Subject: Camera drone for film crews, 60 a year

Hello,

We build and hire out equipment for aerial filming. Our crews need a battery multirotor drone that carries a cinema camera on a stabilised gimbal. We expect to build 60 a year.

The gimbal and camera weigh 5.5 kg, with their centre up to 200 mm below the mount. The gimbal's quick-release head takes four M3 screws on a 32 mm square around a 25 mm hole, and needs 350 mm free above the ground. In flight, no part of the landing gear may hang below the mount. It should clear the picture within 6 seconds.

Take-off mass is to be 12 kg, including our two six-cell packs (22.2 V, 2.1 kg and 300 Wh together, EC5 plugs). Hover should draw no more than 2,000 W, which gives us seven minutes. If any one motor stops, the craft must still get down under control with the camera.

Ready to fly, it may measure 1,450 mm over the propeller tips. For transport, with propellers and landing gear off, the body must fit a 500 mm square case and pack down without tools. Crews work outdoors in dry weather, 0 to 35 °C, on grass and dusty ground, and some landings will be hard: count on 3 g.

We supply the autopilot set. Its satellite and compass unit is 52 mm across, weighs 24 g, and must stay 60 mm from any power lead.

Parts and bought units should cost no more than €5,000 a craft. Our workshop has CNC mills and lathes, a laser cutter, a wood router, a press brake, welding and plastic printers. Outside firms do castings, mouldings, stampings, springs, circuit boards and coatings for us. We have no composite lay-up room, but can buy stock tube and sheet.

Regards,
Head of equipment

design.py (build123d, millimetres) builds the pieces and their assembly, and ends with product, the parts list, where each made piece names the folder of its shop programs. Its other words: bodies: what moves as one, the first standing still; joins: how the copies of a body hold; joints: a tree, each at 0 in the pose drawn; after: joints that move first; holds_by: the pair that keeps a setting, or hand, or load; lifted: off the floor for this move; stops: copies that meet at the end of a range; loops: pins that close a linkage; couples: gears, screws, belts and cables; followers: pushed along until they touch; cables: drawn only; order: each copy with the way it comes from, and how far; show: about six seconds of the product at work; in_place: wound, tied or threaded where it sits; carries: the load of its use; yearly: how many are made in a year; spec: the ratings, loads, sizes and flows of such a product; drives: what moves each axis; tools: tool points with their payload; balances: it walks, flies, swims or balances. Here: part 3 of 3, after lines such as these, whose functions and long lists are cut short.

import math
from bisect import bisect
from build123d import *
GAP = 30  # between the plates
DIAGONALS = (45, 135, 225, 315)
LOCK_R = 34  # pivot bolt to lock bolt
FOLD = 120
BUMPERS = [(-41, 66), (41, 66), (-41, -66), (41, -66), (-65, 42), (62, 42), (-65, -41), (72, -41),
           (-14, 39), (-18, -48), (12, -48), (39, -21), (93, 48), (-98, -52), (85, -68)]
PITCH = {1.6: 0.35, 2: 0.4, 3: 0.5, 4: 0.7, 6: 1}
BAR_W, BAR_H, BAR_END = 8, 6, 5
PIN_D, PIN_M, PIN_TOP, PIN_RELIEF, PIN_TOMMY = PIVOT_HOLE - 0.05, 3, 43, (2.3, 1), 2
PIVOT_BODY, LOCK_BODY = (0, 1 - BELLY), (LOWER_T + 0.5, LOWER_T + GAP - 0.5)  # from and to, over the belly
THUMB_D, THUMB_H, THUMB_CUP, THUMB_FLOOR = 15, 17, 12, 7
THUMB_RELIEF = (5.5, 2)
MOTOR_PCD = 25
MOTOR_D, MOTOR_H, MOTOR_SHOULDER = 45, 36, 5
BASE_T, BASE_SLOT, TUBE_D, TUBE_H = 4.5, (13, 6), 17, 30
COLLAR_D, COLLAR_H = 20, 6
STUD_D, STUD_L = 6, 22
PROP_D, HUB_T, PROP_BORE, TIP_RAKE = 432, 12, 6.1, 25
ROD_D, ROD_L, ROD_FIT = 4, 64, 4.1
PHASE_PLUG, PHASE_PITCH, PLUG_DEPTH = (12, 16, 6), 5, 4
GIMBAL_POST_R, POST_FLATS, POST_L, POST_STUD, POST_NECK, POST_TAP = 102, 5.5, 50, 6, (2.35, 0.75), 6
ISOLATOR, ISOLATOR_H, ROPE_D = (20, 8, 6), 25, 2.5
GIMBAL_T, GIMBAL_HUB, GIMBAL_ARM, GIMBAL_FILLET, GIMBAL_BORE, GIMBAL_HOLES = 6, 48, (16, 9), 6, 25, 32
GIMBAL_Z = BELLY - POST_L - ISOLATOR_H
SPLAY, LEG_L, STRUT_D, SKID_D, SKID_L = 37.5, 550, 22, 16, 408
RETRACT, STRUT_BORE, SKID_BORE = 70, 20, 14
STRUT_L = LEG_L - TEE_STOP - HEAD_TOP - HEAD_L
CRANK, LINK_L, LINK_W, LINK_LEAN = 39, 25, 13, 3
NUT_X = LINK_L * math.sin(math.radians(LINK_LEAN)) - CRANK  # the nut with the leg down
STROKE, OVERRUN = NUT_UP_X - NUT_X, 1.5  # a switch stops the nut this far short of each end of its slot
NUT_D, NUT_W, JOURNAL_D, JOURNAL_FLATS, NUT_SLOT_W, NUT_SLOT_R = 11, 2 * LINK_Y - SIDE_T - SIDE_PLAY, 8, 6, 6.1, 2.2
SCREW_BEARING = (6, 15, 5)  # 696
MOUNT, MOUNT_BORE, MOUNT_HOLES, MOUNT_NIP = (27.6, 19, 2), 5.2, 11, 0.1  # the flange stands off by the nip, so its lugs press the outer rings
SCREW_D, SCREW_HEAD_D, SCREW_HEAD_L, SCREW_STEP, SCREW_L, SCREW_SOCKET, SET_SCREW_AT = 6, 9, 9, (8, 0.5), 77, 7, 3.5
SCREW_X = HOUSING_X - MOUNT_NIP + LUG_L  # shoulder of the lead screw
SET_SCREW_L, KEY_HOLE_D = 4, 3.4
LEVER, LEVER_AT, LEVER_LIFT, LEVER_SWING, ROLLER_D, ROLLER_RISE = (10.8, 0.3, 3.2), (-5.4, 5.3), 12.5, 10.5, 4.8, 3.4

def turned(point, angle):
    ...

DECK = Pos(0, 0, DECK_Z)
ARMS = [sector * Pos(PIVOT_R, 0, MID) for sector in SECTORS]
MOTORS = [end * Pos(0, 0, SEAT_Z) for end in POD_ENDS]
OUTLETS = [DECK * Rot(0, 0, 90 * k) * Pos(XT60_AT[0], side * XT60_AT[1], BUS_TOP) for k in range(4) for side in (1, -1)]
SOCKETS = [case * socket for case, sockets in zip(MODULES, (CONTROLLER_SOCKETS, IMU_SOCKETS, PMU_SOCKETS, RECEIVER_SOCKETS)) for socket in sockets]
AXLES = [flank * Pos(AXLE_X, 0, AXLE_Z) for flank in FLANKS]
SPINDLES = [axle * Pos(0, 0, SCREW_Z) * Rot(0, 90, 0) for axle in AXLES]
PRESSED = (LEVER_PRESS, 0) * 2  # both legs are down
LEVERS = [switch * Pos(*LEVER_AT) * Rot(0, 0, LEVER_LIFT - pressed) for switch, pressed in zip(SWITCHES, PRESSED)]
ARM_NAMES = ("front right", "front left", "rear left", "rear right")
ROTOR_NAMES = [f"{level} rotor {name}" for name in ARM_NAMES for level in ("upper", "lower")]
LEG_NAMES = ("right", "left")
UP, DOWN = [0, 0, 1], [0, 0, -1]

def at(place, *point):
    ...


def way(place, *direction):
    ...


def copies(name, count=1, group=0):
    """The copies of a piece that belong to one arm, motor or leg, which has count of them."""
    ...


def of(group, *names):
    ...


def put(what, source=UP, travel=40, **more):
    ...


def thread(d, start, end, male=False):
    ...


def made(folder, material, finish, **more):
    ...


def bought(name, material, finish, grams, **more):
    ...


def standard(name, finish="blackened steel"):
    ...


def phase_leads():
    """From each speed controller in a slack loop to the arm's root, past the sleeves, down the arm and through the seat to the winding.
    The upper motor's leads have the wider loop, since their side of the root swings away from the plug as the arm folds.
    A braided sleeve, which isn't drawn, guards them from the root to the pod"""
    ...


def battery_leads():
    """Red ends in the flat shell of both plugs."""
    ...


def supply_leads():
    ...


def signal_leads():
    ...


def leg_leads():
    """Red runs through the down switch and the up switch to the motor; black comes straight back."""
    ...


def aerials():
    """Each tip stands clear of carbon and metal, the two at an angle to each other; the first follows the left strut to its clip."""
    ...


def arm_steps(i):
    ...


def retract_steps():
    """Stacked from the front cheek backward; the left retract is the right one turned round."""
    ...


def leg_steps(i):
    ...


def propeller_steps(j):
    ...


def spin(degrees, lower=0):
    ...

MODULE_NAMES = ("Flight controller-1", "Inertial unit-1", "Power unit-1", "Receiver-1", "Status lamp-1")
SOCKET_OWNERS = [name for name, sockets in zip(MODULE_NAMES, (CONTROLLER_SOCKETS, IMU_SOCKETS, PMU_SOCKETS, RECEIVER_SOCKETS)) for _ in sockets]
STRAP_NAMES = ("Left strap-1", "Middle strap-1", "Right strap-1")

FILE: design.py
MOTOR = "brushless outrunner motor 3814, 380 KV, 22.2 V, 800 W, with M6 propeller driver"
GEARMOTOR = "planetary gear motor 16 mm, 24 V, 600 rpm, 0.03 N m"
STRAP = "hook-and-loop battery strap 20 x 300 with buckle"
LIMIT_SWITCH = "limit switch with roller lever, 13 x 6, changeover, 3 A"
SWITCH_NAMES = [f"{name} {end} switch" for name in LEG_NAMES for end in ("down", "up")]
NUT_RANGE = [-OVERRUN, round(STROKE + OVERRUN, 2)]
CARBON, ALLOY, STRONG_ALLOY, BLACK = "#2b2d31 plastic", "aluminium 6061-T6", "aluminium 7075-T6", "black anodised"

product = {
    "name": "X8 coaxial cine drone",
    "yearly": 60,
    "pieces": {
        "Top plate": made("top_plate", STRONG_ALLOY, "#2b2d31 anodised"),
        "Lower plate": made("lower_plate", STRONG_ALLOY, "#2b2d31 anodised"),
        "Gimbal plate": made("gimbal_plate", ALLOY, BLACK),
        "Mast foot": made("mast_foot", ALLOY, "aluminium"),
        "Mast dish": made("mast_dish", ALLOY, "aluminium"),
        "Distribution board": made("distribution_board", "FR4", "black plastic"),
        "Distribution tray": made("distribution_tray", "PA12", "black plastic"),
        "Distribution lid": made("distribution_lid", "PA12", "black plastic"),
        "Lead clamp": made("lead_clamp", "PA12", "black plastic"),
        "Retract board": made("retract_board", "FR4", "green plastic"),
        "Arm": made("arm", "aluminium A356", "#17181b paint"),
        "Root sleeve": made("root_sleeve", ALLOY, BLACK),
        **{f"{name} pin": made(f"{name.lower()}_pin", "stainless steel 303", "stainless steel",
                               threads=[thread(PIN_M, (0, 0, -BAR_H), (0, 0, -PIN_RELIEF[1]), True), thread(PIN_M, (0, 0, PIN_TOP), (0, 0, PIVOT_BODY[1] + PIN_RELIEF[1]), True)])
           for name in ("Pivot", "Lock")},
        "Bolt bar": made("bolt_bar", ALLOY, BLACK, threads=[thread(PIN_M, (x, 0, 0), (x, 0, -BAR_H)) for x in (0, LOCK_R)]),
        "Thumb nut": made("thumb_nut", ALLOY, "#c41e36 anodised", threads=[thread(PIN_M, (0, 0, THUMB_RELIEF[1]), (0, 0, THUMB_FLOOR))]),
        "Motor seat": made("motor_seat", ALLOY, BLACK),
        "Upper propeller": made("upper_propeller", "beech", "beech"),
        "Lower propeller": made("lower_propeller", "beech", "beech"),
        "Propeller washer": made("propeller_washer", ALLOY, BLACK),
        "Spinner nut": made("spinner_nut", ALLOY, BLACK),
        "Hanger": made("hanger", ALLOY, BLACK),
        "Cheek": made("cheek", STRONG_ALLOY, BLACK),
        "Leg plate": made("leg_plate", STRONG_ALLOY, "aluminium"),
        "Toggle link": made("toggle_link", STRONG_ALLOY, "aluminium"),
        "Crank pin": made("crank_pin", "stainless steel 303", "stainless steel"),
        "Bolt keeper": made("bolt_keeper", ALLOY, "aluminium"),
        "Screw housing": made("screw_housing", ALLOY, "aluminium"),
        "Motor mount": made("motor_mount", ALLOY, "aluminium"),

        "Lead screw": made("lead_screw", "stainless steel 303", "stainless steel", threads=[thread(6, (0, 0, SCREW_L), (0, 0, 2 * SCREW_BEARING[2]), True)]),
        "Trunnion nut": made("trunnion_nut", "phosphor bronze", "bronze", threads=[thread(6, (-NUT_D / 2, 0, 0), (NUT_D / 2, 0, 0))]),
        "Axle": made("axle", "stainless steel 303", "stainless steel"),
        "Strut head": made("strut_head", ALLOY, BLACK),
        "Leg knob": made("leg_knob", ALLOY, BLACK),
        "Skid tee": made("skid_tee", "PA12", "black plastic"),
        "Motor base": bought(MOTOR, "aluminium", BLACK, 22, threads=[thread(3, (*turned((MOTOR_PCD / 2, 0), a), 0), (*turned((MOTOR_PCD / 2, 0), a), BASE_T)) for a in DIAGONALS]),
        "Motor stator": bought(MOTOR, "electrical steel", "steel", 53),
        "Motor winding": bought(MOTOR, "copper", "copper", 32),
        "Motor bearing": bought(MOTOR, "bearing steel", "steel", 2.3),
        "Motor magnet ring": bought(MOTOR, "steel with neodymium magnets", "black paint", 48),
        "Motor bell": bought(MOTOR, "aluminium", BLACK, 13),
        "Motor shaft": bought(MOTOR, "steel", "blackened steel", 15, threads=[thread(6, (0, 0, MOTOR_H + COLLAR_H + STUD_L), (0, 0, MOTOR_H + COLLAR_H + HUB_T), True)]),
        "Gear motor": bought(GEARMOTOR, "steel", "zinc steel", 32, threads=[thread(2, (x, 0, 0), (x, 0, -4)) for x in (MOUNT_HOLES / 2, -MOUNT_HOLES / 2)]),
        "Gear motor shaft": bought(GEARMOTOR, "steel", "steel", 0.7),
        "Limit switch": bought(LIMIT_SWITCH, "pbt", "black plastic", 0.5),
        "Switch lever": bought(LIMIT_SWITCH, "stainless steel 301", "stainless steel", 0.2),
        "Diode": bought("rectifier diode 1N4002, 1 A, 100 V", "epoxy with tinned copper wires", "black plastic", 0.2),
        "Speed controller": bought("brushless speed controller 40 A, 6S, opto, settable current limit, with three-pole socket", "circuit board on a bare aluminium base", "black plastic", 26),
        "Supply socket": bought("XT60PW-F board socket, 60 A", "nylon", "yellow plastic", 3.5),
        "Supply plug": bought("XT60 plug, 60 A", "nylon", "yellow plastic", 3.3),
        "Phase plug": bought("three-pole motor plug, 3.5 mm bullets, 40 A", "nylon", "black plastic", 3),
        "Flight controller": bought("autopilot main controller, 8 motor outputs, CAN, 5 V", "cased circuit board", "grey plastic", 36),
        "Inertial unit": bought("autopilot inertial unit with barometer, CAN, 5 V", "cased circuit board", "aluminium", 45),
        "Power unit": bought("autopilot power unit, 2S to 6S in, 5 V 3 A out, CAN", "cased circuit board", "grey plastic", 24),
        "Receiver": bought("radio receiver 2.4 GHz, serial output, 5 V", "cased circuit board", "black plastic", 14),
        "Status lamp": bought("autopilot status indicator, CAN, 5 V", "cased circuit board", "white plastic", 9),
        "Satellite puck": bought("autopilot GPS and compass module, CAN, 5 V", "cased circuit board", "white plastic", 24),
        "Signal plug": bought("keyed signal plug, 2.54 mm pitch", "nylon", "black plastic", 0.4),
        "Battery plug": bought("EC5 battery plug, 120 A", "nylon", "#1f4fd0 plastic", 7),
        "Foam pad": bought("double-sided foam tape pad 24 x 20 x 1", "foam", "grey foam", 0.1),
        "Cable tie": bought("cable tie 2.5 x 160, nylon, 80 N", "pa66", "black plastic", 0.45, flexible=True),
        "Left strap": bought(STRAP, "fabric", "#19a7e0 fabric", 4, flexible=True),
        "Middle strap": bought(STRAP, "fabric", "#19a7e0 fabric", 4, flexible=True),
        "Right strap": bought(STRAP, "fabric", "#19a7e0 fabric", 4, flexible=True),
        "Strap buckle": bought(STRAP, "acetal", "black plastic", 0.8),
        "Hook patch": bought("self-adhesive hook tape 34 x 19", "nylon", "black plastic", 0.5),
        "Bumper": bought("self-adhesive bumper 8 x 2.2", "polyurethane rubber", "#8d9498 rubber", 0.1),
        "Top grommet": bought("rubber grommet for a 12 mm hole, 12 x 8, 2 mm panel", "rubber", "black rubber", 0.95, flexible=True),
        "Lower grommet": bought("rubber grommet for a 12 mm hole, 12 x 8, 1.5 mm panel", "rubber", "black rubber", 0.91, flexible=True),
        "Isolator": bought("compact wire rope isolator, 25 high, M3, 85 N", "aluminium and stainless rope", "stainless steel", 12,
                           threads=[thread(3, (0, 0, 0), (0, 0, ISOLATOR[2])), thread(3, (0, 0, ISOLATOR_H), (0, 0, ISOLATOR_H - ISOLATOR[2]))]),
        "Mast rod": bought(f"carbon rod {ROD_D} x {ROD_L}", "carbon fibre", CARBON, 1.2),
        "Strut": bought(f"roll-wrapped carbon tube {STRUT_D} x {STRUT_BORE} x {STRUT_L}", "carbon fibre", CARBON, 47),
        "Skid": bought(f"roll-wrapped carbon tube {SKID_D} x {SKID_BORE} x {SKID_L}", "carbon fibre", CARBON, 30),
        "Skid cap": bought("landing skid cap for 16 mm tube", "foam rubber", "black rubber", 7),
        "Aerial clip": bought("nylon aerial clip for 22 mm tube", "nylon", "white plastic", 1),
        "Aerial stand": bought("self-adhesive aerial stand with guide tube", "nylon", "black plastic", 1),
        "Spacer": bought("aluminium round spacer M3 x 30, threaded, outside 6", "aluminium", "aluminium", 1.8, threads=[thread(3, (0, 0, 0), (0, 0, GAP))]),
        "Gimbal post": bought("male-female hexagon standoff M3 x 50 + 6, 5.5 across flats, aluminium", "aluminium", BLACK, 3.6,
                              threads=[thread(3, (0, 0, -POST_NECK[1]), (0, 0, -POST_STUD), True), thread(3, (0, 0, POST_L), (0, 0, POST_L - POST_TAP))]),
        "Board sleeve": bought("round spacer M3 x 6, bore 3.2, outside 6, nylon", "nylon", "white plastic", 0.1),
        "Lid screw": bought("nylon pan head screw M3 x 20", "nylon", "white plastic", 0.3, threads=[thread(3, (0, 0, 0), (0, 0, -20), True)]),
        "Board screw": bought("nylon pan head screw M3 x 12", "nylon", "white plastic", 0.2, threads=[thread(3, (0, 0, 0), (0, 0, -12), True)]),
        "Nylon nut": bought("nylon hexagon nut M3", "nylon", "white plastic", 0.1, threads=[thread(3, (0, 0, 0), (0, 0, 2.4))]),
        "Race shim": bought("shim washer 6 x 8 x 0.5", "steel", "steel", 0.1),
        "Thrust washer": bought("shim ring 6 x 12 x 1, steel, DIN 988", "steel", "steel", 0.67),
        "Bearing inner ring": standard("BEARING 696", "steel"),
        "Bearing outer ring": standard("BEARING 696", "steel"),
        "Bearing nut": standard("ISO4035 M6"),
        "Axle clip": standard("DIN6799 4"),
        "Crank clip": standard("DIN6799 4"),
        "Dowel": standard("ISO2338 3x6", "steel"),
        "Deck screw": standard("ISO10642 M3x10", "stainless steel"),
        "Post screw": standard("ISO7380 M3x6"),
        "Lamp screw": standard("ISO7380 M3x10", "stainless steel"),
        "Pod screw": standard("ISO10642 M3x8", "stainless steel"),
        "Gear motor screw": standard("ISO10642 M2x5"),
        "Belly screw": standard("ISO7380 M3x10"),
        "Gimbal screw": standard("ISO7380 M3x12"),
        "Switch screw": standard("ISO4762 M1.6x8"),
        "Cheek screw": standard("ISO7380 M3x8"),
        "Motor mount screw": standard("ISO4762 M3x8"),
        "Motor screw": standard("ISO4762 M3x10"),
        "Hanger screw": standard("ISO4762 M3x12"),
        "Clamp screw": standard("ISO7380 M3x35"),
        "Knob bolt": standard("ISO4017 M4x40"),
        "Set screw": standard(f"ISO4026 M3x{SET_SCREW_L}"),
        "Mast screw": standard("ISO7045 M2x8", "stainless steel"),
        "Mast nut": standard("ISO4032 M2", "stainless steel"),
        "Clamp nut": standard("ISO10511 M3"),
        "Lamp nut": standard("ISO10511 M3"),
    },
    "bodies": {
        "frame": ["Lower plate-1", "Top plate-1"],
        **{f"arm {name}": of(i, "Arm", ("Root sleeve", 2), "Bolt bar", "Pivot pin", "Lock pin", ("Thumb nut", 2), ("Motor seat", 2), ("Pod screw", 6), ("Motor screw", 8),
                             ("Motor base", 2), ("Motor stator", 2), ("Motor winding", 2), ("Motor bearing", 4)) for i, name in enumerate(ARM_NAMES)},
        **{name: of(j, "Motor magnet ring", "Motor bell", "Motor shaft", "Propeller washer", "Spinner nut") + of(j // 2, ("Upper propeller", "Lower propeller")[j % 2])
           for j, name in enumerate(ROTOR_NAMES)},
        **{f"{name} leg": of(i, ("Leg plate", 2), ("Thrust washer", 2), ("Crank pin", 2), ("Crank clip", 2), "Strut head", "Bolt keeper", ("Knob bolt", 2), ("Leg knob", 2),
                             "Strut", "Skid", "Skid tee", ("Skid cap", 2)) + ["Aerial clip-1"] * i for i, name in enumerate(LEG_NAMES)},
        **{f"{name} links": copies("Toggle link", 2, i) for i, name in enumerate(LEG_NAMES)},
        **{f"{name} nut": of(i, "Trunnion nut") for i, name in enumerate(LEG_NAMES)},
        **{name: of(k, "Switch lever") for k, name in enumerate(SWITCH_NAMES)},
        **{f"{name} screw": of(i, "Lead screw", "Gear motor shaft", "Set screw", ("Bearing inner ring", 2), "Race shim", "Bearing nut") for i, name in enumerate(LEG_NAMES)},
    },
    # Screws, pins and plain nuts in metal threads have medium thread locker; the threads under thumb nuts and knobs have a nylon patch; the propellers' drag tightens their nuts.
    # Lead screws, journals, crank pins, axles and pivot pins run in lithium grease with PTFE, NLGI 2.
    "joins": [
        *[[copy, "Top plate-1", "glue"] for copy in copies("Bumper", len(BUMPERS)) + ["Hook patch-1"]], ["Aerial stand-1", "Lower plate-1", "glue"],  # their own adhesive backs
        *[[copy, f"{name} plate-1", "snap"] for name in ("Top", "Lower") for copy in copies(f"{name} grommet", 3)],
        *[[name, "Top plate-1", "tie"] for name in STRAP_NAMES],  # threaded through two slots and shut by hook and loop
        *[[name, copy, "sew"] for name, copy in zip(STRAP_NAMES, copies("Strap buckle", 3))],
        ["Mast rod-1", "Mast foot-1", "glue"], ["Mast dish-1", "Mast rod-1", "glue"],
        ["Satellite puck-1", "Mast dish-1", "glue"],  # double-sided tape, which isn't drawn
        *[[pad, other, "glue"] for pad, name in zip(copies("Foam pad", 5), MODULE_NAMES) for other in (name, "Lower plate-1")],
        *[[copy, "Lower plate-1", "glue"] for copy in copies("Speed controller", 8)],  # thermal tape, which isn't drawn
        *[[copy, owner, "press"] for copy, owner in zip(copies("Signal plug", len(SOCKETS)), SOCKET_OWNERS)],  # sprung contacts hold it, and it pulls out
        *[[*of(j, "Phase plug", "Speed controller"), "press"] for j in range(8)],  # sprung bullets hold it, and it pulls out
        *[[*of(j, "Supply plug", "Supply socket"), "press"] for j in range(8)],  # sprung bullets hold it, and it pulls out
        *[[copy, "Distribution board-1", "solder"] for copy in copies("Supply socket", 8)],
        *[[*of(k, "Diode", "Limit switch"), "solder"] for k in range(4)],
        *[[copy, *of(i, "Screw housing"), "press"] for i in range(2) for copy in copies("Dowel", 4, i)],
        *[[copy, "Lower plate-1", "tie"] for copy in copies("Cable tie", 4)],
        *[[copy, *of(i, "Arm"), "glue"] for i in range(4) for copy in copies("Root sleeve", 2, i)],
        *[[*of(i, end, "Strut"), "glue"] for i in range(2) for end in ("Strut head", "Skid tee")],
        *[[*of(i, "Skid tee", "Skid"), "glue"] for i in range(2)],
        *[[copy, *of(i, "Skid"), "press"] for i in range(2) for copy in copies("Skid cap", 2, i)],
        ["Aerial clip-1", "Strut-2", "clamp"],
    ],
    "joints": [
        # The pivot pin passes an arm's moment on in shear, through reamed holes, as a push in the top plate and a pull in the lower.
        # The rear left arm folds once the battery leads are tucked in by hand
        *[{"name": f"fold {name}", "type": "hinge", "on": "frame", "moves": f"arm {name}", "at": at(ARMS[i], 0, 0, 0), "axis": UP, "range": [0, FOLD],
           "holds_by": [f"Thumb nut-{2 * i + 2}", "Top plate-1"],  # the next arm gives way, and the lower propellers lie crosswise
           "after": {f"fold {ARM_NAMES[(i + 1) % 4]}": FOLD / 2, ROTOR_NAMES[2 * i + 1]: 90, ROTOR_NAMES[(2 * i + 3) % 8]: 90}} for i, name in enumerate(ARM_NAMES)],
        *[{"name": name, "type": "hinge", "on": f"arm {ARM_NAMES[j // 2]}", "moves": name, "at": at(MOTORS[j], 0, 0, 0), "axis": way(MOTORS[j], 0, 0, 1)}
          for j, name in enumerate(ROTOR_NAMES)],
        *[{"name": f"{name} leg", "type": "hinge", "on": "frame", "moves": f"{name} leg", "at": at(AXLES[i], 0, 0, 0), "axis": way(AXLES[i], 0, -1, 0),
           "range": [0, RETRACT], "lifted": True} for i, name in enumerate(LEG_NAMES)],
        *[{"name": f"{name} links", "type": "hinge", "on": f"{name} leg", "moves": f"{name} links", "at": at(AXLES[i], -CRANK, 0, 0), "axis": way(AXLES[i], 0, -1, 0)}
          for i, name in enumerate(LEG_NAMES)],
        *[{"name": name, "type": "hinge", "on": "frame", "moves": name, "at": at(lever, 0, 0, 0), "axis": way(lever, 0, 0, -1), "range": [-pressed, round(LEVER_SWING - pressed, 1)]}
          for name, lever, pressed in zip(SWITCH_NAMES, LEVERS, PRESSED)],
        *[{"name": f"{name} nut", "type": "slide", "on": "frame", "moves": f"{name} nut", "at": at(SPINDLES[i], 0, 0, NUT_X), "axis": way(AXLES[i], 1, 0, 0),
           "range": NUT_RANGE} for i, name in enumerate(LEG_NAMES)],
        *[{"name": f"{name} screw", "type": "hinge", "on": "frame", "moves": f"{name} screw", "at": at(SPINDLES[i], 0, 0, SCREW_X), "axis": way(AXLES[i], -1, 0, 0)}
          for i, name in enumerate(LEG_NAMES)],
    ],
    "stops": [
        *[{"joint": f"fold {name}", "at": end, "between": [f"Lock pin-{i + 1}", "Top plate-1"]} for i, name in enumerate(ARM_NAMES) for end in (0, FOLD)],
        *[{"joint": f"{name} nut", "at": end, "between": [f"Trunnion nut-{i + 1}", "Cheek-1"]} for i, name in enumerate(LEG_NAMES) for end in NUT_RANGE],  # met only if a switch fails
    ],
    "loops": [{"between": [f"{name} links", f"{name} nut"], "at": at(SPINDLES[i], 0, 0, NUT_X), "axis": way(AXLES[i], 0, 1, 0)} for i, name in enumerate(LEG_NAMES)],
    "followers": [{"joint": name, "between": [*of(k, "Switch lever"), *of(k // 2, "Trunnion nut")], "toward": -1} for k, name in enumerate(SWITCH_NAMES)],
    # The motor turns the screw, the screw moves the nut, and the nut's links swing the leg; listed from the leg backward
    "couples": [{"follows": f"{name} screw", "drive": f"{name} nut", "ratio": 360 / PITCH[SCREW_D], "between": of(i, "Lead screw", "Trunnion nut")} for i, name in enumerate(LEG_NAMES)],
    "drives": [
        *[{"joint": name, "by": of(j, "Motor stator", "Motor magnet ring"), "rated": 0.5, "peak": 0.9, "speed": 7200 * 6} for j, name in enumerate(ROTOR_NAMES)],
        *[{"joint": f"{name} leg", "by": of(i, "Gear motor", "Gear motor shaft"), "rated": 1.1, "peak": 3.3, "speed": 14, "brake": True}  # no brake: the screw locks itself
          for i, name in enumerate(LEG_NAMES)],
    ],
    "tools": [{"on": "Gimbal plate-1", "at": at(DECK, 0, 0, GIMBAL_Z - GIMBAL_T), "payload_kg": 5.5}],  # the gimbal brings its own pack and receiver
    "balances": True,
    # Main rail: two 6S packs in parallel (not part of the craft), 22.2 V, 80 A hovering, 240 A at most; two EC5 plugs (flat shell plus) and 10 AWG leads to the distribution board.
    #   It has no fuse, since one that blew would drop the craft: each speed controller is set to draw 30 A at most (36 A in the phases), and the autopilot lands it at low voltage.
    #   Both thin branches, to the power unit and the retract board, start at a 5 A fuse and a JST XH socket on the distribution board.
    #   Each of the eight motors: its 40 A speed controller (XT60 and 14 AWG from the board, a signal lead from the flight controller), three 16 AWG phases; no brake, no encoder.
    #   Each leg motor: 24 V, 0.5 A at stall; an H-bridge on the retract board (fused at 2 A, one signal lead from the flight controller), two 26 AWG leads on a JST PH plug, 2 A.
    #   Its two limit switches (COM to NC) lie in the red lead and open it at the stroke's ends; the diode across each lets the motor back off. The board cuts at 0.25 A if one fails.
    #   The board's supply is a JST XH of two pins and its signal one of three, so no lead fits a socket of another kind.
    # 5 V rail: the power unit, 3 A, fed from the distribution board; over the CAN leads to lamp, inertial unit, flight controller and puck, and on to the receiver.
    # Stop: the radio's motor stop cuts all eight signals; pulling both EC5 plugs isolates the craft.
    # A signal or CAN lead of three or four cores is one round cable
    "cables": [*phase_leads(), *battery_leads(), *supply_leads(), *signal_leads(), *leg_leads(), *aerials()],
    "order": [
        {"put": ["Lower plate-1"]}, put(copies("Lower grommet", 3), UP, 10),
        put(copies("Gimbal post", 4), DOWN), put(copies("Post screw", 4), UP, 15), put(copies("Isolator", 4), DOWN, 15),
        # The battery leads are soldered in on the bench; their bullets pass lid and clamp singly, and then snap into the shells.
        {"group": "distribution", "steps": [{"put": ["Distribution board-1"]}, put(copies("Supply socket", 8), UP, 10)]},
        put(["Distribution tray-1"]), put(["@distribution"]), put(["Distribution lid-1"]), put(copies("Board sleeve", 4), UP, 10), put(["Retract board-1"]),
        put(copies("Lid screw", 4) + copies("Board screw", 4)), put(copies("Nylon nut", 8), DOWN, 10),
        *[put([copy], way(outlet, 1, 0, 0), 9) for copy, outlet in zip(copies("Supply plug", 8), OUTLETS)],
        put(copies("Speed controller", 8)), {"put": copies("Cable tie", 4), "in_place": "tied"},
        put(copies("Foam pad", 3)), put(list(MODULE_NAMES[:3])), put(["Foam pad-4", "Foam pad-5", "Aerial stand-1"], DOWN, 10), put(list(MODULE_NAMES[3:]), DOWN, 15),
        put(["Lamp screw-1"], UP, 15), put(["Lamp nut-1"], DOWN, 10),
        *[put([copy], way(socket, 0, -1, 0), PLUG_DEPTH + 1) for copy, socket in zip(copies("Signal plug", len(SOCKETS)), SOCKETS)],
        put(copies("Lead clamp", 2)), put(copies("Battery plug", 2), [0, -1, 0], 20), put(copies("Clamp screw", 2)), put(copies("Clamp nut", 2), DOWN, 10),
        *retract_steps(),
        put(copies("Belly screw", 8), DOWN, 15), put(copies("Spacer", 8, 1)),
        put(["Gimbal plate-1"], DOWN, 15), put(copies("Gimbal screw", 4), DOWN, 12),
        *[step for i in range(4) for step in arm_steps(i)],
        *[put(copies("Phase plug", 2, i), way(ARMS[i], 1, 0, 0), 8) for i in range(4)],  # the bullets pass the arm singly and then clip into the shell
        {"group": "deck", "steps": [
            {"put": ["Top plate-1"]}, put(["Mast foot-1"]), put(copies("Mast screw", 2), UP, 15), put(copies("Mast nut", 2), DOWN, 10),
            put(["Mast rod-1"], UP, 15), put(["Mast dish-1"], UP, 15), put(["Satellite puck-1"], UP, 15), put(copies("Top grommet", 3), UP, 10),
            put(copies("Bumper", len(BUMPERS)) + ["Hook patch-1"], UP, 10),
            put(copies("Strap buckle", 3), UP, 10), {"put": list(STRAP_NAMES), "in_place": "threaded"}]},  # the buckles come sewn on
        put(["@deck"], UP, 60), put(copies("Deck screw", 16), UP, 15), put(copies("Thumb nut", 8), UP, 15),
        *leg_steps(0), *leg_steps(1),
        *[step for j in range(8) for step in propeller_steps(j)],
    ],
    "show": [
        {"move": spin(720), "seconds": 1, "steady": True},
        {"move": {**spin(2160), **{f"{name} leg": RETRACT for name in LEG_NAMES}}, "seconds": 2, "steady": True},
        {"move": {**spin(3240, 90), **{f"{name} leg": 0 for name in LEG_NAMES}}, "seconds": 1.5, "steady": True},
        {"move": {f"fold {name}": FOLD for name in ARM_NAMES}, "seconds": 1.5},
    ],
    "carries": [{"on": ["Gimbal plate-1"], "newtons": 54}],
    "spec": {"grams": 4400, "volts": 22.2, "watts": 2000,
             "loads": [{"on": "Motor seat-1", "newtons": 66, "way": UP}]},  # a pod's full thrust, which its two seats share
}
